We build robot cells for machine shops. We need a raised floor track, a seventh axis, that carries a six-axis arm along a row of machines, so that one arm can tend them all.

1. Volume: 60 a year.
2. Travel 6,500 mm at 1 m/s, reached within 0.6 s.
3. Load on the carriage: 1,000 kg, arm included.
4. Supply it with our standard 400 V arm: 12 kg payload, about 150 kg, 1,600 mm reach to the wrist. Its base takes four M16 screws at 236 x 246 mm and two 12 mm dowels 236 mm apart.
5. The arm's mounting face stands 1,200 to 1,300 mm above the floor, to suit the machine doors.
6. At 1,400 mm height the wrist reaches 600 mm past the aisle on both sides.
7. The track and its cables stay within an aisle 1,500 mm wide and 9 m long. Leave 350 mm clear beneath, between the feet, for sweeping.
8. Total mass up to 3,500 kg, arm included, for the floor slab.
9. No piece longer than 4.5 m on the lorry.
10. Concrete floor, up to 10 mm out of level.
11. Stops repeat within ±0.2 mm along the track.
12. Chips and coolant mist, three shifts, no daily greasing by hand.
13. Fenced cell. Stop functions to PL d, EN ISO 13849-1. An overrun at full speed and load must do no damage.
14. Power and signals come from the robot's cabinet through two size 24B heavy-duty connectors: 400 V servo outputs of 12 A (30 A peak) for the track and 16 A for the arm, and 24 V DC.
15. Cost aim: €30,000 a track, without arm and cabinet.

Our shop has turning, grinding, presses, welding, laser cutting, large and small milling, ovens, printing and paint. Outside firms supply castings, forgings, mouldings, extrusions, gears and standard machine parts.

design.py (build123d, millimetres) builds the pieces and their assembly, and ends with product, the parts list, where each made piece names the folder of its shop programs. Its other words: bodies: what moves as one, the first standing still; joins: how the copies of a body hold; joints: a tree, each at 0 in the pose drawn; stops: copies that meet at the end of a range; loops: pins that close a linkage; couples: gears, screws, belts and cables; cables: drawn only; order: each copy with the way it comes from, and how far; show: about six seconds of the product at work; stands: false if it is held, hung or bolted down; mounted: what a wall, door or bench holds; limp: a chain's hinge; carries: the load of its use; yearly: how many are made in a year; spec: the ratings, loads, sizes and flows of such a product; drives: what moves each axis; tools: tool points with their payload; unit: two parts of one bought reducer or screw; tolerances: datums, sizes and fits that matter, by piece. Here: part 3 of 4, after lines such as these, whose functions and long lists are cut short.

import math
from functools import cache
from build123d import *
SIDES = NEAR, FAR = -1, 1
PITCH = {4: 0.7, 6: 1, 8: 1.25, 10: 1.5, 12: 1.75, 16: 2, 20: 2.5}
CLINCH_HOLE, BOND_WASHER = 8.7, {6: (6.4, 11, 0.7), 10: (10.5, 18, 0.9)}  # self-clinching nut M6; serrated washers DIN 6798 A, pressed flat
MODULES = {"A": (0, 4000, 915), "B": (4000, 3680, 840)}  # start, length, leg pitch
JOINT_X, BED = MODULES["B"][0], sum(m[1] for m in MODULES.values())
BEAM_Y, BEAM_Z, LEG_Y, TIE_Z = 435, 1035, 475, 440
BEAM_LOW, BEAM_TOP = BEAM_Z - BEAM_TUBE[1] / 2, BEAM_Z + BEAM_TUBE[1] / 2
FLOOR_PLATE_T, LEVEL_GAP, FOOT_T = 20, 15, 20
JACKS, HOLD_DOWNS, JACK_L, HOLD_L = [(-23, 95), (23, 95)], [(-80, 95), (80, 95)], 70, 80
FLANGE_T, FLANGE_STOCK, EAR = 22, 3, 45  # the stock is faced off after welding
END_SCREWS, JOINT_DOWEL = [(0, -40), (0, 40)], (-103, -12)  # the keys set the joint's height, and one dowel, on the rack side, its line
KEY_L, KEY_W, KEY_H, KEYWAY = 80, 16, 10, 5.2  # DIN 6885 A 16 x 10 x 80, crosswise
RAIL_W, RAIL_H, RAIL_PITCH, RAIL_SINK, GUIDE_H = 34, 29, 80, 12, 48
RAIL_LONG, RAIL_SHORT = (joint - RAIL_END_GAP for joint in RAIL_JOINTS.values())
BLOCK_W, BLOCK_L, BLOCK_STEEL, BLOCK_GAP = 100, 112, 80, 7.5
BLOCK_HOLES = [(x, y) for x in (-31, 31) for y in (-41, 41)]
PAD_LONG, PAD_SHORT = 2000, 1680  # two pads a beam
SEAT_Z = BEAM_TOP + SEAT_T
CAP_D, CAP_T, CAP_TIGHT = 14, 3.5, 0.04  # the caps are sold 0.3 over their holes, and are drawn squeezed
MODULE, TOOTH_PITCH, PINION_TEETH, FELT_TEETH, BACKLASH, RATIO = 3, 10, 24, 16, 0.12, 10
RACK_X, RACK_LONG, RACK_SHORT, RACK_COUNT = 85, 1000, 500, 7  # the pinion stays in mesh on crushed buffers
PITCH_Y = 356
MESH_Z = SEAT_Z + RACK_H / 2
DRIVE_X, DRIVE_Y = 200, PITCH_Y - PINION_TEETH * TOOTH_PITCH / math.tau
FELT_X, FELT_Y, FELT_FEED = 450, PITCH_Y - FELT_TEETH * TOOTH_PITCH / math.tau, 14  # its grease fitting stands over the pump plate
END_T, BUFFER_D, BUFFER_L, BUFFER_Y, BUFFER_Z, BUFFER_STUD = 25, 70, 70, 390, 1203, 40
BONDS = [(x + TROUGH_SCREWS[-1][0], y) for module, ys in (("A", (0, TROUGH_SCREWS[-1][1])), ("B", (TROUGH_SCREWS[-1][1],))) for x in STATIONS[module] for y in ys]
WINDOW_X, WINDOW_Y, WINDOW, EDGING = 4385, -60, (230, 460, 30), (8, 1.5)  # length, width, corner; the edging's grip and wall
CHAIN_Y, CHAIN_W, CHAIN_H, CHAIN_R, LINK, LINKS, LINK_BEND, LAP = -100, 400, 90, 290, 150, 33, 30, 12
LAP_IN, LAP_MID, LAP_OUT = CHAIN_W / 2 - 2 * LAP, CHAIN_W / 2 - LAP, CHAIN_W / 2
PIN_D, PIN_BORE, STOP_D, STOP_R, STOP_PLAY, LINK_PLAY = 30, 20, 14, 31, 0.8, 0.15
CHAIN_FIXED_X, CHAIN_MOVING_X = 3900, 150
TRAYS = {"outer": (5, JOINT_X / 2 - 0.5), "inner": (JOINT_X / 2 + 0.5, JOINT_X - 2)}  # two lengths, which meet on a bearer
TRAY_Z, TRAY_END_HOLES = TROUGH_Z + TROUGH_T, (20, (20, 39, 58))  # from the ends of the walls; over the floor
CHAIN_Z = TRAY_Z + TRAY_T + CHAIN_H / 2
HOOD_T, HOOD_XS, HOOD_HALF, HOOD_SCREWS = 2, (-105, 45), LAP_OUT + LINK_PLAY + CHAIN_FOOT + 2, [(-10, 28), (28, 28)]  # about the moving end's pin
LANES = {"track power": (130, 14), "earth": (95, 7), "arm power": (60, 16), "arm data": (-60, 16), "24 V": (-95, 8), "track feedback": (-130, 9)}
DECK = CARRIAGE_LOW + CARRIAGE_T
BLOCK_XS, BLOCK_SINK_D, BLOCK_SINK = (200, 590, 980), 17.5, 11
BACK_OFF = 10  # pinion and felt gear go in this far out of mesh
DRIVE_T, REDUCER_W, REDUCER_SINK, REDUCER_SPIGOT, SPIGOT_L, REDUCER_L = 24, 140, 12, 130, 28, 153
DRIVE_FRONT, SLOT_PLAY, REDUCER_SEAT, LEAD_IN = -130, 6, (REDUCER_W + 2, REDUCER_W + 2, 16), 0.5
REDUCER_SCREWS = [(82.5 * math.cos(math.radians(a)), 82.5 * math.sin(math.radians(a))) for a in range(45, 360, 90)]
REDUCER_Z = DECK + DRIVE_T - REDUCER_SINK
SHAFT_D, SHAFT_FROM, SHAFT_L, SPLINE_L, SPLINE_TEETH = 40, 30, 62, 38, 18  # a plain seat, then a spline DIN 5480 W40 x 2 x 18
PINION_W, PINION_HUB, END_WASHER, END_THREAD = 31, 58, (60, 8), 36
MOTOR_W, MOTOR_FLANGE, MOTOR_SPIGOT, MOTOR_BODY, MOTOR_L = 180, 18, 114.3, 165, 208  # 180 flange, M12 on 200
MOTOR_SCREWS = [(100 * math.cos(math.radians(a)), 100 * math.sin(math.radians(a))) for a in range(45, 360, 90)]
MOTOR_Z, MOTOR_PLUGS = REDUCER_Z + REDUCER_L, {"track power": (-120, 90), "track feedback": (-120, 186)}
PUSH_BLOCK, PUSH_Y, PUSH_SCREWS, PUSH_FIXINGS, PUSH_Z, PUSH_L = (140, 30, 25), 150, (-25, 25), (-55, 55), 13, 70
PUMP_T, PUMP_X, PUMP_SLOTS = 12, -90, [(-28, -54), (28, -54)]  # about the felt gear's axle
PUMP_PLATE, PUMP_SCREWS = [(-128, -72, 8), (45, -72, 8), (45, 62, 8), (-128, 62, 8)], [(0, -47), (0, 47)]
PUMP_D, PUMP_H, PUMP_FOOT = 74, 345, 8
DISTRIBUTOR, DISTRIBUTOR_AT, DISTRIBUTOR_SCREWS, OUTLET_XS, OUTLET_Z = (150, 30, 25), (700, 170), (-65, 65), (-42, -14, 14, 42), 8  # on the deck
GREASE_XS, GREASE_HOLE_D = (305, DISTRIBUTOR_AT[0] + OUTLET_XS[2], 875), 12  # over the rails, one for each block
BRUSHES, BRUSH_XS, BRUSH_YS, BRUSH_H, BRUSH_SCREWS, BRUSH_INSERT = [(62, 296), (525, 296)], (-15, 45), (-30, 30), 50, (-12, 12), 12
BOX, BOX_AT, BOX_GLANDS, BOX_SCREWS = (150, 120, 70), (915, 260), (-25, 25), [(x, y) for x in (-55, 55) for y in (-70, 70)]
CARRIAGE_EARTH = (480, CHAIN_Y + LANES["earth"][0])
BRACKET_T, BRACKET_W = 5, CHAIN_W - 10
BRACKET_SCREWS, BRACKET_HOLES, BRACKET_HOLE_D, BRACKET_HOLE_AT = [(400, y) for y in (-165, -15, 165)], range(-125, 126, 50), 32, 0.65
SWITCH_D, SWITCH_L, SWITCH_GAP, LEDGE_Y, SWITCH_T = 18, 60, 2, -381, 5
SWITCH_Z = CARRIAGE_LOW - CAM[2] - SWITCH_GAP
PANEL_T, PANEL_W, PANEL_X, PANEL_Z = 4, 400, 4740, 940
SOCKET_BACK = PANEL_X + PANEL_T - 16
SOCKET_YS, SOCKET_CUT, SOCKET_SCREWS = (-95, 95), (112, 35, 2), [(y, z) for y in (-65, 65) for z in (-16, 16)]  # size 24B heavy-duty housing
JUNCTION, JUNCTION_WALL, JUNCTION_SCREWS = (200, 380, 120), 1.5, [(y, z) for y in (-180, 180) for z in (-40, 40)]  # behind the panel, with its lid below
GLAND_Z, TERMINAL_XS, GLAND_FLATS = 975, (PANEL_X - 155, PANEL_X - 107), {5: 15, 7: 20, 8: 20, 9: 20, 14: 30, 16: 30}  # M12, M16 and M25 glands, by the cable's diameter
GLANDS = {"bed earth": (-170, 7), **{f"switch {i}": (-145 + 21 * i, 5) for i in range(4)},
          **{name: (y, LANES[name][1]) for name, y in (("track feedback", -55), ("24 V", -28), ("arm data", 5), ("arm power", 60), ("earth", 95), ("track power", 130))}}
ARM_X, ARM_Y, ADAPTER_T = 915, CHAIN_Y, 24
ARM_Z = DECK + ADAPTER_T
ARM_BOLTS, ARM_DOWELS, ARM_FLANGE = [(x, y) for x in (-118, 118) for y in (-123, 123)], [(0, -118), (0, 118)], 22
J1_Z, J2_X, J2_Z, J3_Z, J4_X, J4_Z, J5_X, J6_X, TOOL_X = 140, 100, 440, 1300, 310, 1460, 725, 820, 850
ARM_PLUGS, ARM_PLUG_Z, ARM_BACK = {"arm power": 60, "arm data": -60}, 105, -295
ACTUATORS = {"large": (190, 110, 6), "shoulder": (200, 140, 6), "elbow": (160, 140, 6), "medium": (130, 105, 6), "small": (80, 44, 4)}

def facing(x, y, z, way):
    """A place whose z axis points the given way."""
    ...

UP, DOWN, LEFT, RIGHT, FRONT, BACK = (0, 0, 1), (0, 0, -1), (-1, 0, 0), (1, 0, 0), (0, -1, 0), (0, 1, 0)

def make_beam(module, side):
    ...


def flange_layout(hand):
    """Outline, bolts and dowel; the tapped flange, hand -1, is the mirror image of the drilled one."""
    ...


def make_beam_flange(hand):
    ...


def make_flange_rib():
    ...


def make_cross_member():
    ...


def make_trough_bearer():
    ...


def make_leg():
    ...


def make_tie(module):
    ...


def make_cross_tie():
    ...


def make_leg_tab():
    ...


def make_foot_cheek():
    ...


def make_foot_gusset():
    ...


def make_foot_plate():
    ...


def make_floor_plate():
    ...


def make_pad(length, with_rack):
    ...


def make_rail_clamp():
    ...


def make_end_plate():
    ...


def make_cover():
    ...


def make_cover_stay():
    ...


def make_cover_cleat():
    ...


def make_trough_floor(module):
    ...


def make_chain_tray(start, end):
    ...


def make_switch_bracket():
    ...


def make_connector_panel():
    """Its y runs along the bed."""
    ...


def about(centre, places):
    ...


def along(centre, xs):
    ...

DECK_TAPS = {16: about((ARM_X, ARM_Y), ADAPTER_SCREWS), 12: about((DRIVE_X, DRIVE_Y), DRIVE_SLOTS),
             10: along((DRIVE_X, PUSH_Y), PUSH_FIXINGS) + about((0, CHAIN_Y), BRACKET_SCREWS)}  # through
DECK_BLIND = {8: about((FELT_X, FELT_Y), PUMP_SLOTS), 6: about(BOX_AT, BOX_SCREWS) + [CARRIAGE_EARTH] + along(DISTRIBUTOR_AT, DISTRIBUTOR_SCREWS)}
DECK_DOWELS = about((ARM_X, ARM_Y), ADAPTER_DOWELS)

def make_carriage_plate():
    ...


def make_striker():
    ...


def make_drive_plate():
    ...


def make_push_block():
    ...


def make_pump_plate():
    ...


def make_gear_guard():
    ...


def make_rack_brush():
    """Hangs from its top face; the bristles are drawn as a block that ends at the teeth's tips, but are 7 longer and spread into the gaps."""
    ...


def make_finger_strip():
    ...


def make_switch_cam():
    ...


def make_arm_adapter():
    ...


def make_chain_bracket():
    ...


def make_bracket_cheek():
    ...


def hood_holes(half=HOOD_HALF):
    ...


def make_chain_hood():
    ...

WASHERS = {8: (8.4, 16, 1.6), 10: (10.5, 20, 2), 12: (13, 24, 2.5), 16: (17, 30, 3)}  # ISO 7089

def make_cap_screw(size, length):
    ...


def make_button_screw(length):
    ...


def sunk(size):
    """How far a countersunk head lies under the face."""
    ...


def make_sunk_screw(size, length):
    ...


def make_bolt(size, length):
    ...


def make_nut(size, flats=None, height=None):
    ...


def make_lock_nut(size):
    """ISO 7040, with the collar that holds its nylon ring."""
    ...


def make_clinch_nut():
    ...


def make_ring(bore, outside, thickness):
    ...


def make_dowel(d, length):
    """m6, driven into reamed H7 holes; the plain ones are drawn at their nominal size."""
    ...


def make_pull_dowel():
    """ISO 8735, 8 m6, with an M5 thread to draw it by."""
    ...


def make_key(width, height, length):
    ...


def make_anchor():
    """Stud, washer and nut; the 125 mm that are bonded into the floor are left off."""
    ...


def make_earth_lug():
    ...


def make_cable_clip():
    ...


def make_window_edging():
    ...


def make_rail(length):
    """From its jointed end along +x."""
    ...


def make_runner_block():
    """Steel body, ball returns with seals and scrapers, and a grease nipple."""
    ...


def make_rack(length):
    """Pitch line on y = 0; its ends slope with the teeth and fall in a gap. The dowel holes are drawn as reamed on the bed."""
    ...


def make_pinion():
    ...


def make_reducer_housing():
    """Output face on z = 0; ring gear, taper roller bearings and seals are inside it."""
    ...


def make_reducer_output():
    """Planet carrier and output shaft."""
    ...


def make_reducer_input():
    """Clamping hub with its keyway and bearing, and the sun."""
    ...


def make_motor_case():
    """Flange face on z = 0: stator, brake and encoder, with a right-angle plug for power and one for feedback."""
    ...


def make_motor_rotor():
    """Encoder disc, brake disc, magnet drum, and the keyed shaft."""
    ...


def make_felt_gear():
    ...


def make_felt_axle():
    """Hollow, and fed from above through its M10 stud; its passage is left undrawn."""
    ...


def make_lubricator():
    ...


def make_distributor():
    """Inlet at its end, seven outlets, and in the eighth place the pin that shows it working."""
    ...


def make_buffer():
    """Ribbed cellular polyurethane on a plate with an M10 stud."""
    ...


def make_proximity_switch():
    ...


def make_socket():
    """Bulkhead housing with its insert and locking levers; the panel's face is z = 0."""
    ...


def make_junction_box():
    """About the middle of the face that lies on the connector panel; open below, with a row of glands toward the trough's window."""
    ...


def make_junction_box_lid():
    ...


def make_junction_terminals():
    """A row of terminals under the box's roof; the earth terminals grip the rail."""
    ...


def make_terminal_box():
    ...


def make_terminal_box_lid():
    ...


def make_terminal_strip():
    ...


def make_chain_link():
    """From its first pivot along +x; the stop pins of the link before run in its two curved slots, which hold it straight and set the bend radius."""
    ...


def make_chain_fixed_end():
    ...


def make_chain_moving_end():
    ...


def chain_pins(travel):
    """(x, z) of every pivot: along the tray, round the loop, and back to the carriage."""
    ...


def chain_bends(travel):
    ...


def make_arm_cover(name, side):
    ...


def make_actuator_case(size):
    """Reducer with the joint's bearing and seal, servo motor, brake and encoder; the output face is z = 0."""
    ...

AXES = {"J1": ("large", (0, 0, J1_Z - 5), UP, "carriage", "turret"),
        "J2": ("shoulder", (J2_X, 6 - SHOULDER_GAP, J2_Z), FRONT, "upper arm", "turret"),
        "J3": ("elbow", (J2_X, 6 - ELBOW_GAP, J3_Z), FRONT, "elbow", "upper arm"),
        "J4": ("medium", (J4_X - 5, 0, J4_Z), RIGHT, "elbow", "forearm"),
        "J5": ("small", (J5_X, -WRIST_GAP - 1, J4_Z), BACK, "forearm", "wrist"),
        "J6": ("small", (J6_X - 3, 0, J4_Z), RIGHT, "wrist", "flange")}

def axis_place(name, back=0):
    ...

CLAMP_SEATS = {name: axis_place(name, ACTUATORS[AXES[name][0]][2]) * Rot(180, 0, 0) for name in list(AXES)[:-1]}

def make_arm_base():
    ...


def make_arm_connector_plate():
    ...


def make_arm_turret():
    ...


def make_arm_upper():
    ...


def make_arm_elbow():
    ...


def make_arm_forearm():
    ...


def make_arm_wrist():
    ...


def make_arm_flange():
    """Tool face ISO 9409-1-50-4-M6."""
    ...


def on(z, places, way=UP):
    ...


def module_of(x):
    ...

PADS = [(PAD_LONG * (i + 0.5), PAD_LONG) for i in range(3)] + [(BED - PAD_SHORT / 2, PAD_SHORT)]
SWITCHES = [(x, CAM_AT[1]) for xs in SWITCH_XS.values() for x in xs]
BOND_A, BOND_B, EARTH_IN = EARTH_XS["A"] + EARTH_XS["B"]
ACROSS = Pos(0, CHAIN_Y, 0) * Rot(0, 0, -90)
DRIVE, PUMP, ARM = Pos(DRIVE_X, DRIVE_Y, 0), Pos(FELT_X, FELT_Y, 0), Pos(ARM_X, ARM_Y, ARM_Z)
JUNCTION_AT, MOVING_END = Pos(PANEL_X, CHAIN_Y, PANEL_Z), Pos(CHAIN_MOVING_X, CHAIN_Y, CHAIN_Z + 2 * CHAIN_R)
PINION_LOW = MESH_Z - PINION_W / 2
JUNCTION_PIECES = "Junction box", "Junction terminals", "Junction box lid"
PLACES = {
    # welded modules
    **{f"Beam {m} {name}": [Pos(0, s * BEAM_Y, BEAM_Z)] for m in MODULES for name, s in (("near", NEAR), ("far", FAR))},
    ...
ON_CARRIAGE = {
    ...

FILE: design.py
    "Drive plate": [DRIVE * Pos(0, 0, DECK)], "Drive washer": on(DECK + DRIVE_T, DECK_TAPS[12]), "Drive screw": on(DECK + DRIVE_T + WASHERS[12][2], DECK_TAPS[12]),
    "Reducer housing": [DRIVE * Pos(0, 0, REDUCER_Z)], "Reducer screw": on(DECK + sunk(10), about((DRIVE_X, DRIVE_Y), REDUCER_SCREWS), DOWN),
    "Motor case": [DRIVE * Pos(0, 0, MOTOR_Z)], "Motor screw": on(MOTOR_Z + MOTOR_FLANGE, about((DRIVE_X, DRIVE_Y), MOTOR_SCREWS)),
    "Push block": [Pos(DRIVE_X, PUSH_Y, DECK)], "Push block screw": on(DECK + PUSH_BLOCK[2], along((DRIVE_X, PUSH_Y), PUSH_FIXINGS)),
    "Push screw": on(DECK + PUSH_Z, along((DRIVE_X, DRIVE_Y + DRIVE_FRONT - PUSH_L), PUSH_SCREWS), FRONT),
    "Push nut": on(DECK + PUSH_Z, along((DRIVE_X, PUSH_Y - PUSH_BLOCK[1] / 2), PUSH_SCREWS), FRONT),
    "Pump plate": [PUMP * Pos(0, 0, DECK)], "Pump plate screw": on(DECK + PUMP_T, DECK_BLIND[8]), "Felt gear axle": [PUMP * Pos(0, 0, DECK)],
    "Lubricator": [PUMP * Pos(PUMP_X, 0, DECK + PUMP_T)], "Lubricator screw": on(DECK + PUMP_T + PUMP_FOOT, about((FELT_X + PUMP_X, FELT_Y), PUMP_SCREWS)),
    **{name: [Pos(*BOX_AT, DECK)] for name in ("Terminal box", "Terminal strip", "Terminal box lid")}, "Box screw": on(DECK + 3, about(BOX_AT, BOX_SCREWS)),
    "Chain bracket": [ACROSS], "Bracket cheek": [Pos(0, CHAIN_Y + s * (BRACKET_W + BRACKET_T) / 2 + BRACKET_T / 2, 0) * Rot(90, 0, 0) for s in SIDES],
    "Bracket washer": on(DECK + BRACKET_T, about((0, CHAIN_Y), BRACKET_SCREWS)), "Bracket screw": on(DECK + BRACKET_T + BOND_WASHER[10][2], about((0, CHAIN_Y), BRACKET_SCREWS)),
    "Chain moving end": [MOVING_END], "Chain hood": [MOVING_END], "Hood screw": [MOVING_END * facing(*place, way) for place, way in hood_holes()],
    "Arm adapter": [ARM * Pos(0, 0, -ADAPTER_T)], "Adapter screw": on(ARM_Z, DECK_TAPS[16]),
    "Arm dowel": on(ARM_Z - 40, DECK_DOWELS) + on(ARM_Z - ADAPTER_T, about((ARM_X, ARM_Y), ARM_DOWELS)),
    "Arm bolt": on(ARM_Z + ARM_FLANGE, about((ARM_X, ARM_Y), ARM_BOLTS)), "Arm base": [ARM], "Arm connector plate": [ARM],
}
ON_PINION = {"Reducer output": [DRIVE * Pos(0, 0, REDUCER_Z)], "Pinion": [DRIVE * Pos(0, 0, MESH_Z)],
             "Pinion washer": [DRIVE * facing(0, 0, PINION_LOW, DOWN)], "Pinion screw": [DRIVE * facing(0, 0, PINION_LOW - END_WASHER[1], DOWN)]}
ON_ROTOR = {"Reducer input": [DRIVE * Pos(0, 0, REDUCER_Z)], "Motor rotor": [DRIVE * Pos(0, 0, MOTOR_Z)]}
ARM_LINKS = {"turret": ["Arm turret", "Shoulder cover near", "Shoulder cover far"], "upper arm": ["Upper arm", "Upper arm cover near", "Upper arm cover far"],
             "elbow": ["Arm elbow", "Elbow cover near", "Elbow cover far"], "forearm": ["Forearm", "Forearm cover near", "Forearm cover far"],
             "wrist": ["Arm wrist"], "flange": ["Tool flange"]}
PLACES |= ON_CARRIAGE | ON_PINION | ON_ROTOR | {"Felt gear": [PUMP * Pos(0, 0, MESH_Z)]} | {name: [ARM] for names in ARM_LINKS.values() for name in names}
PLACES |= {f"{size.title()} actuator {part}": [ARM * axis_place(j) for j in AXES if AXES[j][0] == size] for size in ACTUATORS for part in ("case", "output")}
PLACES["Harness clamp"] = [ARM * seat * Rot(180, 0, 0) for seat in CLAMP_SEATS.values()]


def placed(name, piece):
    return [place * piece for place in PLACES[name]]


def copies(*names, where=lambda x, y: True):
    """The names of the copies of these pieces, or of those that stand where the test says."""
    return [f"{name}-{i + 1}" for name in names for i, place in enumerate(PLACES[name]) if where(place.position.X, place.position.Y)]


def spot(copy):
    name, _, number = copy.rpartition("-")
    return PLACES[name][int(number) - 1].position


def nearest(copy, *names):
    return min(copies(*names), key=lambda other: (spot(other) - spot(copy)).length)


def beam_under(copy, y=None):
    return f"Beam {module_of(spot(copy).X)} {'far' if (y or spot(copy).Y) > 0 else 'near'}-1"


def lying_on(copy, name, reach):
    return [other for other in copies(name) if (spot(other) - spot(copy)).length < reach]


def holder(copy, names):
    """The rail or rack that a copy sits in."""
    seen = [(place.inverse() * Pos(spot(copy))).position for name in names for place in PLACES[name]]
    return min((at.X, other) for at, other in zip(seen, copies(*names)) if at.X > 0 and abs(at.Y) < RAIL_W)[1]


FLANGE_NAMES = "Beam flange", "Beam flange tapped"
PAD_NAMES, RAIL_NAMES, RACK_NAMES = ("Rail pad long", "Rail pad short", "Rack pad long", "Rack pad short"), ("Rail long", "Rail short"), ("Rack long", "Rack short")
# MAG fillet and flare-bevel welds; the pads are stitched from both sides
WELDS = [(c, beam_under(c)) for c in copies(*FLANGE_NAMES, "Flange rib", "Leg tab", *PAD_NAMES)]
WELDS += [(c, nearest(c, *FLANGE_NAMES)) for c in copies("Flange rib")]
WELDS += [(c, beam_under(c, s)) for c in copies("Cross member", "Trough bearer") for s in SIDES]
WELDS += [(c, nearest(c, other)) for name, others in {"Trough bearer": ["Cross member"], "Leg tab": ["Cross member", "Leg"], "Leg": ["Cross member", "Foot plate"],
                                                      "Foot gusset": ["Foot plate", "Leg"], "Foot cheek": ["Foot plate", "Leg"], "Bracket cheek": ["Chain bracket"]}.items() for c in copies(name) for other in others]
WELDS += [(c, leg) for c in copies("Cross tie", "Tie A", "Tie B") for leg in lying_on(c, "Leg", LEG_Y + 10)]
PRESSED = [(c, holder(c, RAIL_NAMES)) for c in copies("Rail cap")] + [(c, holder(c, RACK_NAMES)) for c in copies("Rack dowel")]
PRESSED += [(c, "Arm adapter-1") for c in copies("Arm dowel")] + [(c, nearest(c, "Beam flange")) for c in copies("Joint dowel")]
PRESSED += [(c, "Gear guard-1") for c in copies("Guard nut")]


def put(names, way=UP, travel=400, where=lambda x, y: True):
    return {"put": copies(*names.split(", "), where=where), "from": list(way), "travel": travel}


def from_sides(names, travel=300, where=lambda x, y: True):
    return [put(names, (0, s, 0), travel, lambda x, y: y * s > 0 and where(x, y)) for s in SIDES]


def round_corner(name, first, outward, middle=0):
    """Fasteners that leave along their axis, then sideways, then up."""
    return [{"put": copies(name, where=lambda x, y: (y - middle) * s > 0), "path": [first, [0, s * outward, 0], [0, 0, 400]]} for s in SIDES]


def welding(module):
    """Each module is stress-relieved at 600 C; then its seats, joint faces, keyways and holes are cut in one clamping, and it is coated last."""
    start, length, _ = MODULES[module]
    here = lambda x, y: module_of(x) == module
    steps = [put(f"Beam {module} near, Beam {module} far")]
    steps += [put(", ".join(FLANGE_NAMES), (s, 0, 0), 100, lambda x, y: here(x, y) and (x - start - length / 2) * s > 0) for s in SIDES]
    steps += [put("Cross member", DOWN, where=here), put("Trough bearer", where=here), put("Flange rib", where=here), *from_sides("Leg tab", where=here)]
    steps += [put("Leg", DOWN, where=here), put("Cross tie", DOWN, 600, here), put(f"Tie {module}", DOWN, 600), put("Foot plate", DOWN, where=here)]
    steps += [put("Foot cheek", UP, 150, here), put("Foot gusset", UP, 150, here)]
    steps += [put(", ".join(PAD_NAMES), where=lambda x, y: x == pad) for pad, _ in PADS if here(pad, 0)]
    return {"group": f"module {module}", "steps": steps + [put("Levelling nut", UP, 100, here), put("Levelling screw", UP, 100, here)]}


INTO_MESH = [[0, -BACK_OFF + 2, 0], [0, 0, 300]]
ARM_PIECES = ["Arm base", "Arm connector plate", *(n for names in ARM_LINKS.values() for n in names), *(n for n in PLACES if "actuator" in n), "Harness clamp"]
in_trough, under_trough = (lambda x, y: (x, y) in BONDS), (lambda x, y: (x, y) not in BONDS)
fixed_end, moving_end = (lambda x, y: x > CHAIN_FIXED_X), (lambda x, y: x < CHAIN_FIXED_X)
# Screws on the carriage, in the rails and in the rack go in with thread-locker; earth screws bite on bare metal.
# The nuts of levelling, hold-down and push screws are run onto them beforehand; here each is laid first
ORDER = [
    put("Floor plate"),
    welding("A"), {"put": ["@module A"], "from": UP, "travel": 300}, put("Joint key, Joint dowel", RIGHT, 60),
    welding("B"), {"put": ["@module B"], "path": [[23, 0, 0], [0, 0, 1400]]},
    *[put("Joint bolt", (-s, 0, 0), 260, lambda x, y: y * s > 0) for s in SIDES],
    put("Hold-down nut", UP, 100), put("Hold-down screw", UP, 100), *round_corner("Anchor", [0, 0, 260], 450),  # the floor is drilled through the plates, once the bed is in line
    put("Trough floor A, Trough floor B"), put("Chain tray outer, Chain tray inner, Cable clip"), put("Bonding washer", where=in_trough), put("Trough screw"),
    {"put": copies("Window edging"), "in_place": "wound"},  # a strip, pushed onto the edge all round
    {"group": "panel", "steps": [put("Connector panel"), put("Socket", RIGHT, 60), put("Socket screw", RIGHT, 60), put(", ".join(JUNCTION_PIECES), LEFT, 60),
                                 put("Bonding washer", RIGHT, 60, under_trough), put("Junction box screw", RIGHT, 60)]},
    {"put": ["@panel"], "from": DOWN, "travel": 200},
    put("Panel bolt"), put("Panel nut", DOWN, 60),
    put("Chain fixed end"), put("Chain washer", where=fixed_end), put("Chain bolt", where=fixed_end), put("Chain nut", DOWN, 60, fixed_end),
    {"group": "switches", "steps": [put("Switch bracket"), {"put": copies("Switch nut")[:len(SWITCHES)], "from": UP, "travel": 50}, put("Proximity switch"), {"put": copies("Switch nut")[len(SWITCHES):], "from": DOWN, "travel": 80}]},
    {"put": ["@switches"], "from": UP, "travel": 300}, put("Switch screw"),
    put("Rail long"), put("Rail short"), put("Rail clamp"), put("Clamp screw"), put("Rail screw"), put("Rail cap"),
    *[{"put": [rack], "from": FRONT, "travel": 100} for rack in copies(*RACK_NAMES)], put("Rack screw"),  # each joint is set to pitch with a gauge rack
    put("Rack dowel"),  # only then are the pads drilled through the racks' pilots, and both reamed together
    *[put("Runner block", LEFT, x + BLOCK_L, lambda u, y: u == x) for x in BLOCK_XS[::-1]],

    {"group": "carriage", "steps": [put("Carriage plate"), put("Switch cam, Finger strip, Rack brush", DOWN), put("Cam screw, Strip screw", DOWN), put("Brush screw"),
                                    *[put(name, (s, 0, 0), 60, lambda x, y: (x - BLOCK_XS[1]) * s > 0) for name in ("Striker", "Striker screw") for s in SIDES]]},
    {"put": ["@carriage"], "from": UP, "travel": 300}, put("Block screw"),
    *[step for s in SIDES for here in [lambda x, y: (x - JOINT_X) * s > 0] for step in (
        {"group": f"end {s}", "steps": [put("End plate", where=here), put("Buffer, Cover cleat", (-s, 0, 0), 100, here), put("Buffer washer, Cleat screw", (s, 0, 0), 100, here), put("Buffer nut", (s, 0, 0), 100, here)]},
        {"put": [f"@end {s}"], "from": [s, 0, 0], "travel": 200}, put("End screw", (s, 0, 0), 100, here))],
    {"group": "drive", "steps": [put("Drive plate"), put("Reducer housing, Reducer output, Reducer input"), put("Reducer screw", DOWN),
                                 put("Pinion", DOWN), put("Pinion washer", DOWN), put("Pinion screw", DOWN)]},
    {"put": ["@drive"], "path": INTO_MESH}, put("Drive washer"), put("Drive screw"),
    {"group": "pusher", "steps": [put("Push block"), put("Push nut", FRONT, 100), put("Push screw", FRONT, 100)]}, {"put": ["@pusher"], "from": FRONT, "travel": 300}, put("Push block screw"),
    put("Motor case, Motor rotor"), put("Motor screw"),
    {"group": "greasing", "steps": [put("Pump plate"), put("Felt gear axle, Felt gear", DOWN), put("Lubricator"), put("Lubricator screw")]},
    {"put": ["@greasing"], "path": INTO_MESH}, put("Pump plate screw"), put("Grease distributor"), put("Distributor screw"),
    {"group": "guard", "steps": [put("Gear guard"), {"put": copies("Guard nut"), "path": [[0, 0, -10], [0, 200, 0]]}]},
    {"put": ["@guard"], "path": [[0, 0, -3], [0, -90, 0], [-600, 0, 0]]}, put("Guard screw"),  # once the backlash is set, with the mesh in view under the nose
    put("Terminal box, Terminal strip, Terminal box lid"), put("Box screw"), put("Earth lug"), put("Earth screw"),
    {"group": "bracket", "steps": [put("Chain bracket"), *[put("Bracket cheek", (0, s, 0), 100, lambda x, y: (y - CHAIN_Y) * s > 0) for s in SIDES]]},
    {"put": ["@bracket"], "from": UP, "travel": 500}, put("Bracket washer"), put("Bracket screw"),
    *[{"put": [link], "in_place": "opened"} for link in copies("Chain link", "Chain moving end")],  # the chain comes clicked together, and is laid in whole
    put("Chain washer", where=moving_end), put("Chain bolt", where=moving_end), {"put": copies("Chain nut", where=moving_end), "path": [[0, 0, -20], [400, 0, 0], [0, 0, 400]]},
    put("Chain hood"), *[put("Hood screw", (0, s, 0), 30, lambda x, y: (y - CHAIN_Y) * s > 0) for s in SIDES],
    put("Arm adapter"), put("Adapter screw"), put("Arm dowel"),  # once the adapter is screwed down, the deck is drilled through its two pilots, and both reamed together
    put(", ".join(ARM_PIECES), UP, 500), *round_corner("Arm bolt", [0, 0, 50], 200, ARM_Y),
    put("Cover stay"), put("Stay screw"), put("Cover"), put("Cover screw"), *from_sides("Skirt screw", 100),
]


def run(body, corners, radius):
    """A cable's way on one body: straight between corners, with bends of that radius."""
    points = [Vector(c) for c in corners]
    ways = [(b - a).normalized() for a, b in zip(points, points[1:])]
    through = [(points[0], ways[0])]
    for corner, before, after in zip(points[1:], ways, ways[1:]):
        back = radius * math.tan(math.radians(before.get_angle(after)) / 2)
        through += [(corner - before * back, before), (corner + after * back, after)]
    return [[body, [round(v, 1) for v in p], [round(v, 3) for v in w]] for p, w in through + [(points[-1], ways[-1])]]


def terminal(name):
    """Where a cable ends in the junction box, in line with its gland."""
    return TERMINAL_XS[0], CHAIN_Y + GLANDS[name][0], GLAND_Z


def chain_cable(name, onward, finish):
    """From the junction box, up through the window, along every link, and on over the carriage."""
    lane, d = LANES[name]
    y, top = CHAIN_Y + lane, CHAIN_Z + 2 * CHAIN_R
    pins = chain_pins(0)
    links = [[f"link {i + 1}", [round((a[0] + b[0]) / 2, 1), y, round((a[1] + b[1]) / 2, 1)], [round((b[0] - a[0]) / LINK, 3), 0, round((b[1] - a[1]) / LINK, 3)]]
             for i, (a, b) in enumerate(zip(pins, pins[1:]))]
    bed = run("bed", [terminal(name), (WINDOW_X + 70, *terminal(name)[1:]), (WINDOW_X - 90, y, CHAIN_Z), (CHAIN_FIXED_X + 60, y, CHAIN_Z)], 110)
    return {"d": d, "finish": finish, "through": bed + links + run("carriage", [(CHAIN_MOVING_X + 50, y, top), *[(x, y if v is None else v, z or top) for x, v, z in onward]], 5 * d)}


def socket_loom(y):
    """The cores from the terminals to one socket, as one bundle."""
    corners = [(TERMINAL_XS[1], GLAND_Z), (TERMINAL_XS[1] + 20, GLAND_Z), (SOCKET_BACK - 20, PANEL_Z), (SOCKET_BACK, PANEL_Z)]
    return {"d": 18, "finish": "black rubber", "through": run("bed", [(x, CHAIN_Y + y, z) for x, z in corners], 54)}


def to_arm(name):
    z = ARM_Z + ARM_PLUG_Z
    return [(370, None, None), (445, None, z), (ARM_X + ARM_BACK - 66, None, z)]


def to_motor(name, x):
    y, z = DRIVE_Y + MOTOR_PLUGS[name][0], MOTOR_Z + MOTOR_PLUGS[name][1]
    return [(x, None, None), (x + 15, y, z), (DRIVE_X + 55, y, z)]


def switch_cable(i):
    """Along the near beam, over the joint's ears, and down through the window."""
    (x, y), lane, low, high = SWITCHES[i], (-316, -323, -323, -316)[i], TRAY_Z + 4, BEAM_TOP - 8
    way, end, down = math.copysign(1, JOINT_X - x), terminal(f"switch {i}"), WINDOW_X + 15 + 12 * i
    ears = [(JOINT_X - 280, lane, low), (JOINT_X - 150, lane, high), (JOINT_X + 130, lane, high), (JOINT_X + 260, lane, low)] * (way > 0)
    corners = [(x, y, SWITCH_Z - SWITCH_L - 18), (x, y, low), (x + way * 80, lane, low), *ears, (down, lane, low), (down, end[1] - 10, low), (down, *end[1:]), end]
    return {"d": 5, "finish": "black rubber", "through": run("bed", corners, 20)}


def grease_lines():
    """Steel tube, over the deck and down through it to each block."""
    z, low, (dx, dy) = DECK + OUTLET_Z, SEAT_Z + 38, DISTRIBUTOR_AT
    port = lambda i, s: (dx + OUTLET_XS[i], dy + s * (DISTRIBUTOR[1] / 2 + 14), z)
    down = lambda k, s: [(GREASE_XS[k], s * BEAM_Y, z), (GREASE_XS[k], s * BEAM_Y, low), (BLOCK_XS[k] + (BLOCK_L / 2 + 12) * (1 if k < 2 else -1), s * BEAM_Y, low)]
    lines = [[port(k + 1, s), *[(port(k + 1, s)[0], s * BEAM_Y, z)] * (k != 1), *down(k, s)] for s in SIDES for k in range(3)]
    feed, pump, outlet = DECK + PUMP_T + FELT_FEED, DECK + PUMP_T + 35, FELT_X + PUMP_X + PUMP_D / 2 + 14
    lines.append([port(0, FAR), (port(0, FAR)[0], FELT_Y + 25, z), (530, FELT_Y + 25, z), (FELT_X + 35, FELT_Y, feed + 30), (FELT_X, FELT_Y, feed + 30), (FELT_X, FELT_Y, feed)])
    lines.append([(outlet, FELT_Y, pump), (outlet + 18, FELT_Y, pump), (outlet + 18, dy, pump), (545, dy, pump), (585, dy, z), (dx - DISTRIBUTOR[0] / 2 - 14, dy, z)])
    return [{"d": 4, "finish": "zinc steel", "through": run("carriage", line, 12)} for line in lines]


def arm_cable(d, legs):
    """legs: the corners on each link, in the arm's own sizes."""
    through = [point for body, corners in legs.items() for point in run(body, [(ARM_X + x, ARM_Y + y, ARM_Z + z) for x, y, z in corners], 3 * d)]
    return {"d": d, "finish": "black rubber", "through": through}


def arm_harness():
    """One bundle runs from the base plugs through the hollow of each joint; each axis has a power lead and a lead for encoder and brake. They share the bundle's centre line."""
    way = {"carriage": [(-195, 0, 62), (-110, 0, 62), (-85, 0, 12), (0, 0, 12), (0, 0, 60)],
           "turret": [(0, 0, J1_Z + 6), (0, 0, 185), (15, -114, 235), (15, -118, 335), (J2_X, -122, J2_Z), (J2_X, -88, J2_Z)],
           "upper arm": [(J2_X, 0, J2_Z), (J2_X, 67, J2_Z), (J2_X, 67, 530), (J2_X, 40, 620), (J2_X, -60, 930), (J2_X, -116, 1000), (J2_X, -124, J3_Z), (J2_X, -91, J3_Z)],
           "elbow": [(J2_X, 0, J3_Z), (J2_X, 66, J3_Z), (J2_X, 66, 1375), (J2_X, 30, 1430), (130, 0, J4_Z), (210, 0, J4_Z)],
           "forearm": [(J4_X + 6, 0, J4_Z), (450, 0, J4_Z), (535, -108, J4_Z), (600, -108, J4_Z), (660, -128, J4_Z), (J5_X, -128, J4_Z), (J5_X, -100, J4_Z)],
           "wrist": [(J5_X, -66, J4_Z), (J5_X, 0, J4_Z)]}

    def lead(plug, d, link, shared, *onward):
        legs = {body: way[body] for body in list(way)[:list(way).index(link)]} | {link: [*way[link][:shared], *onward]}
        return arm_cable(d, legs | {"carriage": [(x, ARM_PLUGS[plug], ARM_PLUG_Z) for x in (ARM_BACK + 4, -250)] + legs["carriage"]})

    def ends(s):
        """For J1 to J6: the link, the corners shared with the bundle, and the way on to the actuator, on one side of its axis."""
        return [("carriage", 1, (-140, 0, 62), (-90, 15 * s, 40), (-55, 15 * s, 40)),
                ("upper arm", 2, (J2_X + 12 * s, 67, J2_Z + 28), (J2_X + 20 * s, 60, J2_Z + 50)),
                ("elbow", 2, (J2_X + 10 * s, 66, J3_Z + 20), (J2_X + 16 * s, 56, J3_Z + 40)),
                ("elbow", 4, (130, 0, J4_Z - 30 * s), (200, 0, J4_Z - 30 * s)),
                ("forearm", 4, (660, -115, J4_Z + 10 * s), (J5_X - 22, -115, J4_Z + 10 * s)),
                ("wrist", 2, (J5_X + 22, 0, J4_Z + 18 * s), (J5_X + 48, 0, J4_Z + 18 * s))]

    return [lead("arm power", d, *end) for d, end in zip((7, 7, 5, 5, 5, 4), ends(1))] + [lead("arm data", 4, *end) for end in ends(-1)]


BOX_X, BOX_Z, LUG_Z = BOX_AT[0] - BOX[0] / 2, DECK + 25, 4.5
# Supply, from the robot's cabinet through the two sockets and the junction box under the trough; each rail has its fuse or breaker in the cabinet:
#   400 V three-phase servo bus, 12 A rated and 30 A peak: track amplifier -> "track power" (4 x 2.5 + brake pair) -> track motor
#   400 V servo bus, 16 A: six arm amplifiers -> "arm power" -> the arm's base plug -> a power lead to each motor, J1 to J6
#   24 V DC, 4 A: brake output -> the pair in "track power" -> track brake; "24 V" -> terminal box -> lubricator; the four switches
#   24 V DC, 5 A: six brake outputs -> six of the 18 pairs in "arm data" -> the arm's base plug -> a data lead to each brake, J1 to J6
#   5 V encoder supply, 2 A: feedback inputs <-> "track feedback" <-> track encoder; <-> "arm data" <-> the same six data leads <-> the arm's encoders
#   each switch has two monitored outputs, and both go to the drive's safety unit. While a slow-down switch is covered, it limits the speed toward that end to 200 mm/s;
#     the first one's edge is also the home mark. Overspeed there, an overtravel switch or a stop button opens the safety relay: torque off in two channels, and the brakes' 24 V cut
#   earth, 10 mm2: power socket -> junction box -> module B -> module A, and through the chain -> carriage; the motors have earth cores of their own;
#     serrated washers earth the trough floors and chain trays to the modules, the connector panel to the box, and the chain bracket to the carriage
# The combs at both ends of the chain grip its cables. The track works in a fenced cell, whose doors are in the stop circuit.
CABLES = [
    chain_cable("track power", to_motor("track power", 345), "orange rubber"),
    chain_cable("earth", [(350, None, None), (560, None, DECK + 140), (600, None, DECK + 60), (560, None, DECK + LUG_Z), (CARRIAGE_EARTH[0] + 18, None, DECK + LUG_Z)], "green rubber"),
    chain_cable("arm power", to_arm("arm power"), "black rubber"),
    chain_cable("arm data", to_arm("arm data"), "black rubber"),
    chain_cable("24 V", [(360, None, None), (480, None, DECK + 40), (520, BOX_AT[1] + BOX_GLANDS[0], BOX_Z), (BOX_X + 51, BOX_AT[1] + BOX_GLANDS[0], BOX_Z)], "grey rubber"),
    chain_cable("track feedback", [(320, None, None), (330, -150, 1690), (325, 110, 1690), (320, DRIVE_Y - 120, MOTOR_Z + 186), (DRIVE_X + 55, DRIVE_Y - 120, MOTOR_Z + 186)], "green rubber"),
    *[switch_cable(i) for i in range(len(SWITCHES))],
    *[socket_loom(y) for y in SOCKET_YS],
    {"d": 5, "finish": "grey rubber", "through": run("carriage", [(BOX_X + 51, BOX_AT[1] + BOX_GLANDS[1], BOX_Z), (620, BOX_AT[1] + BOX_GLANDS[1], BOX_Z), (490, FELT_Y, DECK + PUMP_T + 80),
                                                                  (FELT_X + PUMP_X + PUMP_D / 2 + 14, FELT_Y, DECK + PUMP_T + 80)], 40)},
    {"d": 7, "finish": "green rubber", "through": run("bed", [(BOND_A + 18, LEDGE_Y, BEAM_TOP + LUG_Z), (BOND_B - 18, LEDGE_Y, BEAM_TOP + LUG_Z)], 30)},
    {"d": 7, "finish": "green rubber", "through": run("bed", [(EARTH_IN + 18, LEDGE_Y, BEAM_TOP + LUG_Z), (WINDOW_X, LEDGE_Y, BEAM_TOP + LUG_Z), (WINDOW_X + 40, -330, BEAM_TOP + LUG_Z),
                                                              (WINDOW_X + 80, terminal("bed earth")[1], 1060), (WINDOW_X + 80, *terminal("bed earth")[1:]), terminal("bed earth")], 21)},
    *grease_lines(),
    *arm_harness(),
]


def arm_point(x, z):
    return [ARM_X + x, ARM_Y, ARM_Z + z]


def actuator(joint, part):
    size = AXES[joint][0]
    return f"{size.title()} actuator {part}-{[j for j in AXES if AXES[j][0] == size].index(joint) + 1}"


# Motor, ratio, efficiency: J1 5 N m x 101, J2 8.3 N m x 121 and J3 3.7 N m x 101, cycloidal, 0.8; J4 1.5 N m x 80, J5 0.75 N m x 80 and J6 0.75 N m x 50, strain wave, 0.75
ARM_JOINTS = {"J1": ("carriage", "turret", arm_point(0, J1_Z), UP, (-170, 170), 400, 1000, 200),
              "J2": ("turret", "upper arm", arm_point(J2_X, J2_Z), BACK, (-60, 110), 800, 2000, 165),
              "J3": ("upper arm", "elbow", arm_point(J2_X, J3_Z), BACK, (-120, 60), 300, 750, 200),
              "J4": ("elbow", "forearm", arm_point(J4_X, J4_Z), RIGHT, (-190, 190), 90, 220, 300),
              "J5": ("forearm", "wrist", arm_point(J5_X, J4_Z), BACK, (-120, 120), 45, 110, 360),
              "J6": ("wrist", "flange", arm_point(J6_X, J4_Z), RIGHT, (-360, 360), 20, 50, 600)}
BODIES = {"bed": [], "carriage": copies(*ON_CARRIAGE) + copies("Earth lug", "Earth screw", where=lambda x, y: x == CARRIAGE_EARTH[0])
          + copies("Chain washer", "Chain bolt", "Chain nut", where=moving_end),
          "pinion": copies(*ON_PINION), "rotor": copies(*ON_ROTOR), "felt gear": copies("Felt gear"),
          **{link: copies(*names) for link, names in ARM_LINKS.items()}, **{f"link {i + 1}": [c] for i, c in enumerate(copies("Chain link"))}}
for joint, (*_, case_link, output_link) in AXES.items():
    BODIES[case_link].append(actuator(joint, "case"))
    BODIES[output_link].append(actuator(joint, "output"))
for joint, clamp in zip(CLAMP_SEATS, copies("Harness clamp")):
    BODIES[AXES[joint][-1]].append(clamp)

TRACK_SPEED, MOTOR_TORQUE, MOTOR_PEAK, EFFICIENCY = 1000, 18.6, 45, 0.95
THRUST = RATIO * EFFICIENCY * 1000 / (PITCH_Y - DRIVE_Y)  # newtons for each N m at the motor


def transfer(stroke=4800, step=100):
    """Pick on the near side, carry down the track while the arm swings over, and set down on the far side."""
    pose = lambda *angles: dict(zip(ARM_JOINTS, angles))
    show = [{"move": pose(-80, 55, 5, 0, 30, -90), "seconds": 0.8}]
    for travel in range(step, stroke + 1, step):
        part = travel / stroke
        lift, swing = min(math.sin(math.pi * part) * 1.6, 1), (1 - math.cos(math.pi * part)) / 2
        arm = pose(160 * swing - 80, 55 - 50 * lift, 5 - 15 * lift, 60 * math.sin(math.pi * part), 30 + 45 * lift, 180 * swing - 90)
        chain = {f"chain {i + 1}": round(now - drawn, 4) for i, (now, before, drawn) in enumerate(zip(*map(chain_bends, (travel, travel - step, 0)))) if now != before}
        show.append({"move": {"track": travel, **{j: round(a, 1) for j, a in arm.items()}, **chain}, "seconds": step / TRACK_SPEED, "steady": True})
    show[0]["move"] |= {"track": 0, **{f"chain {i + 1}": 0 for i in range(LINKS)}}
    return show + [{"move": pose(80, 10, 0, 0, 45, 90), "seconds": 0.7}]


PAINT, ARM_PAINT, STEEL, BLACK = "#b4b6c2 paint", "#a6a8b5 paint", "steel", "blackened steel"
S235, S355, SHEET = "mild steel S235", "structural steel S355", "steel DC01"
MADE = {S355: {PAINT: [*(n for n in PLACES if n.startswith("Beam")), "Flange rib", *PAD_NAMES, "Carriage plate", "End plate"], BLACK: ["Drive plate", "Arm adapter", "Push block", "Striker"]},
        S235: {PAINT: ["Cross member", "Trough bearer", "Leg tab", "Leg", "Cross tie", "Tie A", "Tie B", "Foot plate", "Foot gusset", "Foot cheek", "Connector panel", "Chain bracket", "Bracket cheek"],
               "zinc steel": ["Floor plate", "Cover stay", "Cover cleat", "Switch bracket", "Pump plate"], BLACK: ["Rail clamp", "Switch cam", "Finger strip"]},
        SHEET: {PAINT: ["Cover", "Gear guard", "Chain hood"], "#dfe2ee paint": ["Trough floor A", "Trough floor B", "Chain tray outer", "Chain tray inner"]}}
STANDARD = {
    "Levelling screw": f"ISO4017 M16x{JACK_L}", "Levelling nut": "ISO4032 M16", "Hold-down screw": f"ISO4017 M16x{HOLD_L}", "Hold-down nut": "ISO4032 M16", "Joint dowel": "ISO2338 16x40",
    "Joint bolt": "ISO4762 M16x40", "Striker screw": "ISO10642 M8x20", "Junction box screw": "ISO4762 M6x12", "Hood screw": "ISO7380 M6x8", "Trough screw": "ISO7380 M6x12",
    "Socket screw": "ISO4762 M4x10", "Panel bolt": "ISO4762 M8x20", "Panel nut": "ISO7040 M8", "Switch screw": "ISO4762 M6x12",
    "Earth screw": "ISO4762 M6x10", "Clamp screw": "ISO10642 M6x16", "Rail screw": "ISO4762 M8x25", "Rack screw": "ISO4762 M8x30",
    "Guard nut": "CLINCH M6", "End screw": "ISO4762 M20x45", "Buffer washer": "ISO7089 M10", "Buffer nut": "ISO7040 M10",
    "Cleat screw": "ISO7380 M6x35", "Stay screw": "ISO4762 M8x16", "Cover screw": "ISO7380 M6x10", "Skirt screw": "ISO7380 M6x10",
    "Chain bolt": "ISO4762 M8x25", "Chain washer": "ISO7089 M8", "Chain nut": "ISO7040 M8", "Strip screw": "ISO10642 M6x16",
    "Block screw": "ISO4762 M10x35", "Cam screw": "ISO4762 M8x30", "Distributor screw": "ISO4762 M6x35", "Guard screw": "ISO4762 M6x45", "Brush screw": "ISO4762 M6x45",
    "Drive washer": "ISO7089 M12", "Drive screw": "ISO4762 M12x50", "Reducer screw": "ISO10642 M10x30", "Pinion screw": "ISO4017 M16x35",
    "Motor screw": "ISO4762 M12x35", "Push block screw": "ISO4762 M10x45", "Push screw": f"ISO4017 M10x{PUSH_L}", "Push nut": "ISO4032 M10",
    "Pump plate screw": "ISO4762 M8x25", "Lubricator screw": "ISO4762 M6x16", "Box screw": "ISO4762 M6x12", "Bracket screw": "ISO4762 M10x25",
    "Adapter screw": "ISO4762 M16x50", "Arm dowel": "ISO2338 12x40", "Arm bolt": "ISO4762 M16x45",
}


def thread(size, start, end, male=False, pitch=None):
    return {"male": male, "d": size, "pitch": pitch or PITCH[size], "from": list(start), "to": list(end)}


def bought(name, finish, grams, material="steel C45", threads=()):
    return {"bought": name, "finish": finish, "material": material, "grams": grams, **({"threads": list(threads)} if threads else {})}


MOTOR = "AC servo motor 400 V 4.9 kW, 18.6 N m at 2500 rpm, with 24 V brake and absolute encoder"
REDUCER = "planetary reducer 10:1, frame 140, 450 N m nominal, taper roller bearings for 15 kN radial and 14 kN axial, splined shaft 40, input 35"
CHAIN, JUNCTION_BOX = "cable chain 352 x 62, R290, pitch 150, pre-cambered", "junction box 380 x 200 x 120, IP65, 500 V, with glands, 87 terminals and 2 earth terminals"
RACK_SET = "helical rack set, module 3, hardened and ground: racks, 24-tooth pinion, felt gear"
ROBOT, TERMINALS = "six-axis robot arm 12 kg, 400 V, with its servo motors, reducers and harness", "terminal box 150 x 120 x 70, IP65, 24 V"
ARM_GRAMS = {"Arm base": 20800, "Arm connector plate": 1500, "Arm turret": 15400, "Upper arm": 16400, "Arm elbow": 7800, "Forearm": 5400, "Arm wrist": 1700, "Tool flange": 1100,
             "Large actuator case": 11200, "Large actuator output": 6700, "Shoulder actuator case": 15800, "Shoulder actuator output": 9200, "Elbow actuator case": 10100, "Elbow actuator output": 5900,
             "Medium actuator case": 5000, "Medium actuator output": 3000, "Small actuator case": 800, "Small actuator output": 500}
COVER_GRAMS = {"Shoulder": 1000, "Upper arm": 1450, "Elbow": 170, "Forearm": 950}
UNITS = {
    "Anchor": bought("chemical anchor M16 x 190, with nut and washer", "zinc steel", 130),  # the grams are those of the part above the floor
    "Cable clip": bought("cable clip, double, M6", "zinc steel", 4, SHEET), "Window edging": bought("edge trim for 3 mm sheet", "black rubber", 45, "rubber EPDM"),
    "Joint key": bought("parallel key DIN 6885 A 16 x 10 x 80", STEEL, 95), "Rack dowel": bought("pull dowel ISO 8735 8 x 40, hardened, M5 extraction thread", STEEL, 14),
    "Pinion washer": bought("shaft end washer 17 x 60 x 8", BLACK, 163),
    "Bonding washer": bought("serrated earthing washer DIN 6798 A, M6", "zinc steel", 0.4, "spring steel"), "Bracket washer": bought("serrated earthing washer DIN 6798 A, M10", "zinc steel", 1.2, "spring steel"),
    "Switch nut": bought("lock nut M18 x 1", "nickel", 6, "brass C360", [thread(SWITCH_D, (0, 0, 0), (0, 0, 4), pitch=1)]),
    "Proximity switch": bought("inductive safety sensor M18, 24 V DC, 5 mm, two monitored outputs, off when covered, PL d", "nickel", 70, "brass C360", [thread(SWITCH_D, (0, 0, -2), (0, 0, -SWITCH_L), True, 1)]),
    "Socket": bought("heavy-duty connector 24B, bulkhead housing with modular insert, 500 V 35 A", "grey paint", 380, "aluminium A380"),
    "Junction box": bought(JUNCTION_BOX, "light grey paint", 2600, SHEET, [thread(6, (0, y, z), (-9, y, z)) for y, z in JUNCTION_SCREWS]),
    "Junction box lid": bought(JUNCTION_BOX, "light grey paint", 1000, SHEET), "Junction terminals": bought(JUNCTION_BOX, "grey plastic", 600, "PA6"),
    "Earth lug": bought("earth ring terminal 10 mm2, M6", "tin", 7, "copper"),
    **{name: bought(f"profile rail size 35 x {length}", STEEL, round(6.3 * length), "bearing steel 100Cr6") for name, length in zip(RAIL_NAMES, (RAIL_LONG, RAIL_SHORT))},
    "Rail cap": bought("rail hole cap C8", "#2c5a3a plastic", 1, "acetal (POM)"),
    "Runner block": bought("linear guide ball runner block size 35, flanged", STEEL, 1560, "bearing steel 100Cr6", [thread(10, (x, y, GUIDE_H), (x, y, GUIDE_H - 18)) for x, y in BLOCK_HOLES]),
    **{name: bought(RACK_SET, BLACK, round(5.6 * length)) for name, length in zip(RACK_NAMES, (RACK_LONG, RACK_SHORT))},
    "Pinion": bought(RACK_SET, STEEL, 1200, "case-hardening steel 16MnCr5"),
    "Buffer": bought("polyurethane buffer 70 x 70, 500 J, M10 stud", "#c8202c plastic", 240, "TPU", [thread(10, (0, 0, 0), (0, 0, -BUFFER_STUD), True)]),  # cellular, on a steel plate
    "Reducer housing": bought(REDUCER, "#3a3d46 paint", 9500, threads=[thread(10, (x, y, 0), (x, y, 20)) for x, y in REDUCER_SCREWS] + [thread(12, (x, y, REDUCER_L), (x, y, REDUCER_L - 22)) for x, y in MOTOR_SCREWS]),
    "Reducer output": bought(REDUCER, STEEL, 5000, threads=[thread(16, (0, 0, -SHAFT_FROM - SHAFT_L), (0, 0, END_THREAD - SHAFT_FROM - SHAFT_L))]), "Reducer input": bought(REDUCER, STEEL, 1500),
    "Motor case": bought(MOTOR, "black paint", 14500), "Motor rotor": bought(MOTOR, STEEL, 5000),
    "Rack brush": bought("block brush 60 x 60 x 50, nylon bristles, two M6 inserts", "black plastic", 230, "PA6", [thread(6, (0, y, 0), (0, y, -BRUSH_INSERT)) for y in BRUSH_SCREWS]),
    "Felt gear": bought(RACK_SET, "#d9b040 felt", 30, "felt"), "Felt gear axle": bought(RACK_SET, STEEL, 130, threads=[thread(10, (0, 0, 0), (0, 0, PUMP_T - 1), True)]),
    "Lubricator": bought("automatic grease lubricator 500 cm3, 24 V 12 W", "#8f929e plastic", 1400, "PA6"),
    "Grease distributor": bought("progressive grease distributor, 7 outlets, with indicator pin", "zinc steel", 850),
    "Terminal box": bought(TERMINALS, "light grey paint", 800, SHEET), "Terminal box lid": bought(TERMINALS, "light grey paint", 250, SHEET), "Terminal strip": bought(TERMINALS, "grey plastic", 120, "PA6"),
    "Chain link": bought(CHAIN, "#33343a plastic", 1100, "PA6-GF30"), "Chain fixed end": bought(CHAIN, "#33343a plastic", 1000, "PA6-GF30"),
    "Chain moving end": bought(CHAIN, "#33343a plastic", 1100, "PA6-GF30", [thread(6, outer, inner) for (outer, _), (inner, _) in zip(hood_holes(HOOD_HALF - HOOD_T), hood_holes(LAP_OUT + LINK_PLAY))]),
    "Harness clamp": bought(ROBOT, "black plastic", 4, "PA6"),
    **{name: bought(ROBOT, STEEL, grams) if "actuator" in name or name == "Tool flange" else bought(ROBOT, ARM_PAINT, grams, "aluminium A356") for name, grams in ARM_GRAMS.items()},
    **{f"{name} cover {side}": bought(ROBOT, "#8c8e9c paint", grams, "aluminium A356") for name, grams in COVER_GRAMS.items() for side in ("near", "far")},
}

PLANNED = {"Foot plate": {"threads": [thread(16, (x, y, 0), (x, y, FOOT_T)) for x, y in JACKS]},
           "Floor plate": {"threads": [thread(16, (x, y, 0), (x, y, FLOOR_PLATE_T)) for x, y in HOLD_DOWNS]},
           "Beam flange tapped": {"threads": [thread(size, (x, y, 0), (x, y, FLANGE_T)) for size, places in ((16, flange_layout(-1)[1]), (20, END_SCREWS)) for x, y in places]},
           "Push block": {"threads": [thread(10, (x, -PUSH_BLOCK[1] / 2, PUSH_Z), (x, PUSH_BLOCK[1] / 2, PUSH_Z)) for x in PUSH_SCREWS]}}

if __name__ == "__main__":
    assembly = Compound(children=[
        *placed("Beam A near", make_beam("A", NEAR)),  # Beam A near
        *placed("Beam A far", make_beam("A", FAR)),  # Beam A far
        *placed("Beam B near", make_beam("B", NEAR)),  # Beam B near
        *placed("Beam B far", make_beam("B", FAR)),  # Beam B far
        *placed("Beam flange", make_beam_flange(1)),  # Beam flange
        *placed("Beam flange tapped", make_beam_flange(-1)),  # Beam flange tapped
        *placed("Flange rib", make_flange_rib()),  # Flange rib
        *placed("Cross member", make_cross_member()),  # Cross member
        *placed("Trough bearer", make_trough_bearer()),  # Trough bearer
        *placed("Leg tab", make_leg_tab()),  # Leg tab
        *placed("Leg", make_leg()),  # Leg
        *placed("Cross tie", make_cross_tie()),  # Cross tie
        *placed("Tie A", make_tie("A")),  # Tie A
        *placed("Tie B", make_tie("B")),  # Tie B
        *placed("Foot plate", make_foot_plate()),  # Foot plate
        *placed("Foot gusset", make_foot_gusset()),  # Foot gusset
        *placed("Foot cheek", make_foot_cheek()),  # Foot cheek
        *placed("Rail pad long", make_pad(PAD_LONG, False)),  # Rail pad long
        *placed("Rail pad short", make_pad(PAD_SHORT, False)),  # Rail pad short
        *placed("Rack pad long", make_pad(PAD_LONG, True)),  # Rack pad long
        *placed("Rack pad short", make_pad(PAD_SHORT, True)),  # Rack pad short
        *placed("Floor plate", make_floor_plate()),  # Floor plate
        *placed("Anchor", make_anchor()),  # Anchor
        *placed("Levelling screw", make_bolt(16, JACK_L)),  # Levelling screw
        *placed("Levelling nut", make_nut(16)),  # Levelling nut
        *placed("Hold-down screw", make_bolt(16, HOLD_L)),  # Hold-down screw
        *placed("Hold-down nut", make_nut(16)),  # Hold-down nut
        *placed("Joint key", make_key(KEY_W, KEY_H, KEY_L)),  # Joint key
        *placed("Joint dowel", make_dowel(16, 40)),  # Joint dowel
        *placed("Joint bolt", make_cap_screw(16, 40)),  # Joint bolt
        *placed("Trough floor A", make_trough_floor("A")),  # Trough floor A
        *placed("Trough floor B", make_trough_floor("B")),  # Trough floor B
        *placed("Chain tray outer", make_chain_tray(*TRAYS["outer"])),  # Chain tray outer
        *placed("Chain tray inner", make_chain_tray(*TRAYS["inner"])),  # Chain tray inner
        *placed("Trough screw", make_button_screw(12)),  # Trough screw
        *placed("Bonding washer", make_ring(*BOND_WASHER[6])),  # Bonding washer
        *placed("Connector panel", make_connector_panel()),  # Connector panel
        *placed("Socket", make_socket()),  # Socket
        *placed("Socket screw", make_cap_screw(4, 10)),  # Socket screw
        *placed("Junction box", make_junction_box()),  # Junction box
        *placed("Junction terminals", make_junction_terminals()),  # Junction terminals
        *placed("Junction box lid", make_junction_box_lid()),  # Junction box lid
        *placed("Junction box screw", make_cap_screw(6, 12)),  # Junction box screw
        *placed("Panel bolt", make_cap_screw(8, 20)),  # Panel bolt
        *placed("Panel nut", make_lock_nut(8)),  # Panel nut
        *placed("Cable clip", make_cable_clip()),  # Cable clip
        *placed("Window edging", make_window_edging()),  # Window edging
        *placed("Switch bracket", make_switch_bracket()),  # Switch bracket
        *placed("Switch screw", make_cap_screw(6, 12)),  # Switch screw
        *placed("Proximity switch", make_proximity_switch()),  # Proximity switch
        *placed("Switch nut", make_nut(SWITCH_D, 24, 4)),  # Switch nut
        *placed("Earth lug", make_earth_lug()),  # Earth lug
        *placed("Earth screw", make_cap_screw(6, 10)),  # Earth screw
        *placed("Rail long", make_rail(RAIL_LONG)),  # Rail long
        *placed("Rail short", make_rail(RAIL_SHORT)),  # Rail short
        *placed("Rail clamp", make_rail_clamp()),  # Rail clamp
        *placed("Clamp screw", make_sunk_screw(6, 16)),  # Clamp screw
        *placed("Rail screw", make_cap_screw(8, 25)),  # Rail screw
        *placed("Rail cap", make_ring(0, CAP_D + CAP_TIGHT, CAP_T)),  # Rail cap
        *placed("Rack long", make_rack(RACK_LONG)),  # Rack long
        *placed("Rack short", make_rack(RACK_SHORT)),  # Rack short
        *placed("Rack screw", make_cap_screw(8, 30)),  # Rack screw
        *placed("Rack dowel", make_pull_dowel()),  # Rack dowel
        *placed("End plate", make_end_plate()),  # End plate
        *placed("End screw", make_cap_screw(20, 45)),  # End screw
        *placed("Buffer", make_buffer()),  # Buffer
        *placed("Buffer washer", make_ring(*WASHERS[10])),  # Buffer washer
        *placed("Buffer nut", make_lock_nut(10)),  # Buffer nut
        *placed("Cover cleat", make_cover_cleat()),  # Cover cleat
        *placed("Cleat screw", make_button_screw(35)),  # Cleat screw
        *placed("Cover stay", make_cover_stay()),  # Cover stay
        *placed("Stay screw", make_cap_screw(8, 16)),  # Stay screw
        *placed("Cover", make_cover()),  # Cover
        *placed("Cover screw", make_button_screw(10)),  # Cover screw
        *placed("Skirt screw", make_button_screw(10)),  # Skirt screw
        *placed("Chain fixed end", make_chain_fixed_end()),  # Chain fixed end
        *placed("Chain link", make_chain_link()),  # Chain link
        *placed("Chain moving end", make_chain_moving_end()),  # Chain moving end
        *placed("Chain hood", make_chain_hood()),  # Chain hood
        *placed("Hood screw", make_button_screw(8)),  # Hood screw
        *placed("Chain washer", make_ring(*WASHERS[8])),  # Chain washer
        *placed("Chain bolt", make_cap_screw(8, 25)),  # Chain bolt
        *placed("Chain nut", make_lock_nut(8)),  # Chain nut
        *placed("Runner block", make_runner_block()),  # Runner block
        *placed("Carriage plate", make_carriage_plate()),  # Carriage plate
        *placed("Block screw", make_cap_screw(10, 35)),  # Block screw
        *placed("Striker", make_striker()),  # Striker
        *placed("Striker screw", make_sunk_screw(8, 20)),  # Striker screw
        *placed("Switch cam", make_switch_cam()),  # Switch cam
        *placed("Cam screw", make_cap_screw(8, 30)),  # Cam screw
        *placed("Grease distributor", make_distributor()),  # Grease distributor
        *placed("Distributor screw", make_cap_screw(6, 35)),  # Distributor screw
        *placed("Gear guard", make_gear_guard()),  # Gear guard
        *placed("Guard nut", make_clinch_nut()),  # Guard nut
        *placed("Guard screw", make_cap_screw(6, 45)),  # Guard screw
        *placed("Rack brush", make_rack_brush()),  # Rack brush
        *placed("Brush screw", make_cap_screw(6, 45)),  # Brush screw
        *placed("Finger strip", make_finger_strip()),  # Finger strip
        *placed("Strip screw", make_sunk_screw(6, 16)),  # Strip screw
        *placed("Drive plate", make_drive_plate()),  # Drive plate
        *placed("Drive washer", make_ring(*WASHERS[12])),  # Drive washer
        *placed("Drive screw", make_cap_screw(12, 50)),  # Drive screw

        *placed("Reducer housing", make_reducer_housing()),  # Reducer housing
        *placed("Reducer output", make_reducer_output()),  # Reducer output
        *placed("Reducer input", make_reducer_input()),  # Reducer input
        *placed("Reducer screw", make_sunk_screw(10, 30)),  # Reducer screw
        *placed("Pinion", make_pinion()),  # Pinion
        *placed("Pinion washer", make_ring(17, *END_WASHER)),  # Pinion washer
        *placed("Pinion screw", make_bolt(16, 35)),  # Pinion screw
        *placed("Motor case", make_motor_case()),  # Motor case
        *placed("Motor rotor", make_motor_rotor()),  # Motor rotor
        *placed("Motor screw", make_cap_screw(12, 35)),  # Motor screw
        *placed("Push block", make_push_block()),  # Push block
        *placed("Push block screw", make_cap_screw(10, 45)),  # Push block screw
        *placed("Push screw", make_bolt(10, PUSH_L)),  # Push screw
        *placed("Push nut", make_nut(10)),  # Push nut
        *placed("Pump plate", make_pump_plate()),  # Pump plate
        *placed("Pump plate screw", make_cap_screw(8, 25)),  # Pump plate screw
        *placed("Felt gear axle", make_felt_axle()),  # Felt gear axle
        *placed("Felt gear", make_felt_gear()),  # Felt gear
        *placed("Lubricator", make_lubricator()),  # Lubricator
        *placed("Lubricator screw", make_cap_screw(6, 16)),  # Lubricator screw
        *placed("Terminal box", make_terminal_box()),  # Terminal box
        *placed("Terminal strip", make_terminal_strip()),  # Terminal strip
        *placed("Terminal box lid", make_terminal_box_lid()),  # Terminal box lid
        *placed("Box screw", make_cap_screw(6, 12)),  # Box screw
        *placed("Chain bracket", make_chain_bracket()),  # Chain bracket
        *placed("Bracket cheek", make_bracket_cheek()),  # Bracket cheek
        *placed("Bracket washer", make_ring(*BOND_WASHER[10])),  # Bracket washer
        *placed("Bracket screw", make_cap_screw(10, 25)),  # Bracket screw
        *placed("Arm adapter", make_arm_adapter()),  # Arm adapter
        *placed("Adapter screw", make_cap_screw(16, 50)),  # Adapter screw
        *placed("Arm dowel", make_dowel(12, 40)),  # Arm dowel
        *placed("Arm bolt", make_cap_screw(16, 45)),  # Arm bolt
        *placed("Arm base", make_arm_base()),  # Arm base
        *placed("Arm connector plate", make_arm_connector_plate()),  # Arm connector plate
        *placed("Arm turret", make_arm_turret()),  # Arm turret
        *placed("Upper arm", make_arm_upper()),  # Upper arm
        *placed("Arm elbow", make_arm_elbow()),  # Arm elbow
        *placed("Forearm", make_arm_forearm()),  # Forearm
        *placed("Arm wrist", make_arm_wrist()),  # Arm wrist
        *placed("Tool flange", make_arm_flange()),  # Tool flange
        *placed("Shoulder cover near", make_arm_cover("shoulder", NEAR)),  # Shoulder cover near
        *placed("Shoulder cover far", make_arm_cover("shoulder", FAR)),  # Shoulder cover far
        *placed("Upper arm cover near", make_arm_cover("upper arm", NEAR)),  # Upper arm cover near
        *placed("Upper arm cover far", make_arm_cover("upper arm", FAR)),  # Upper arm cover far
        *placed("Elbow cover near", make_arm_cover("elbow", NEAR)),  # Elbow cover near
        *placed("Elbow cover far", make_arm_cover("elbow", FAR)),  # Elbow cover far
        *placed("Forearm cover near", make_arm_cover("forearm", NEAR)),  # Forearm cover near
        *placed("Forearm cover far", make_arm_cover("forearm", FAR)),  # Forearm cover far
        *placed("Large actuator case", make_actuator_case("large")),  # Large actuator case
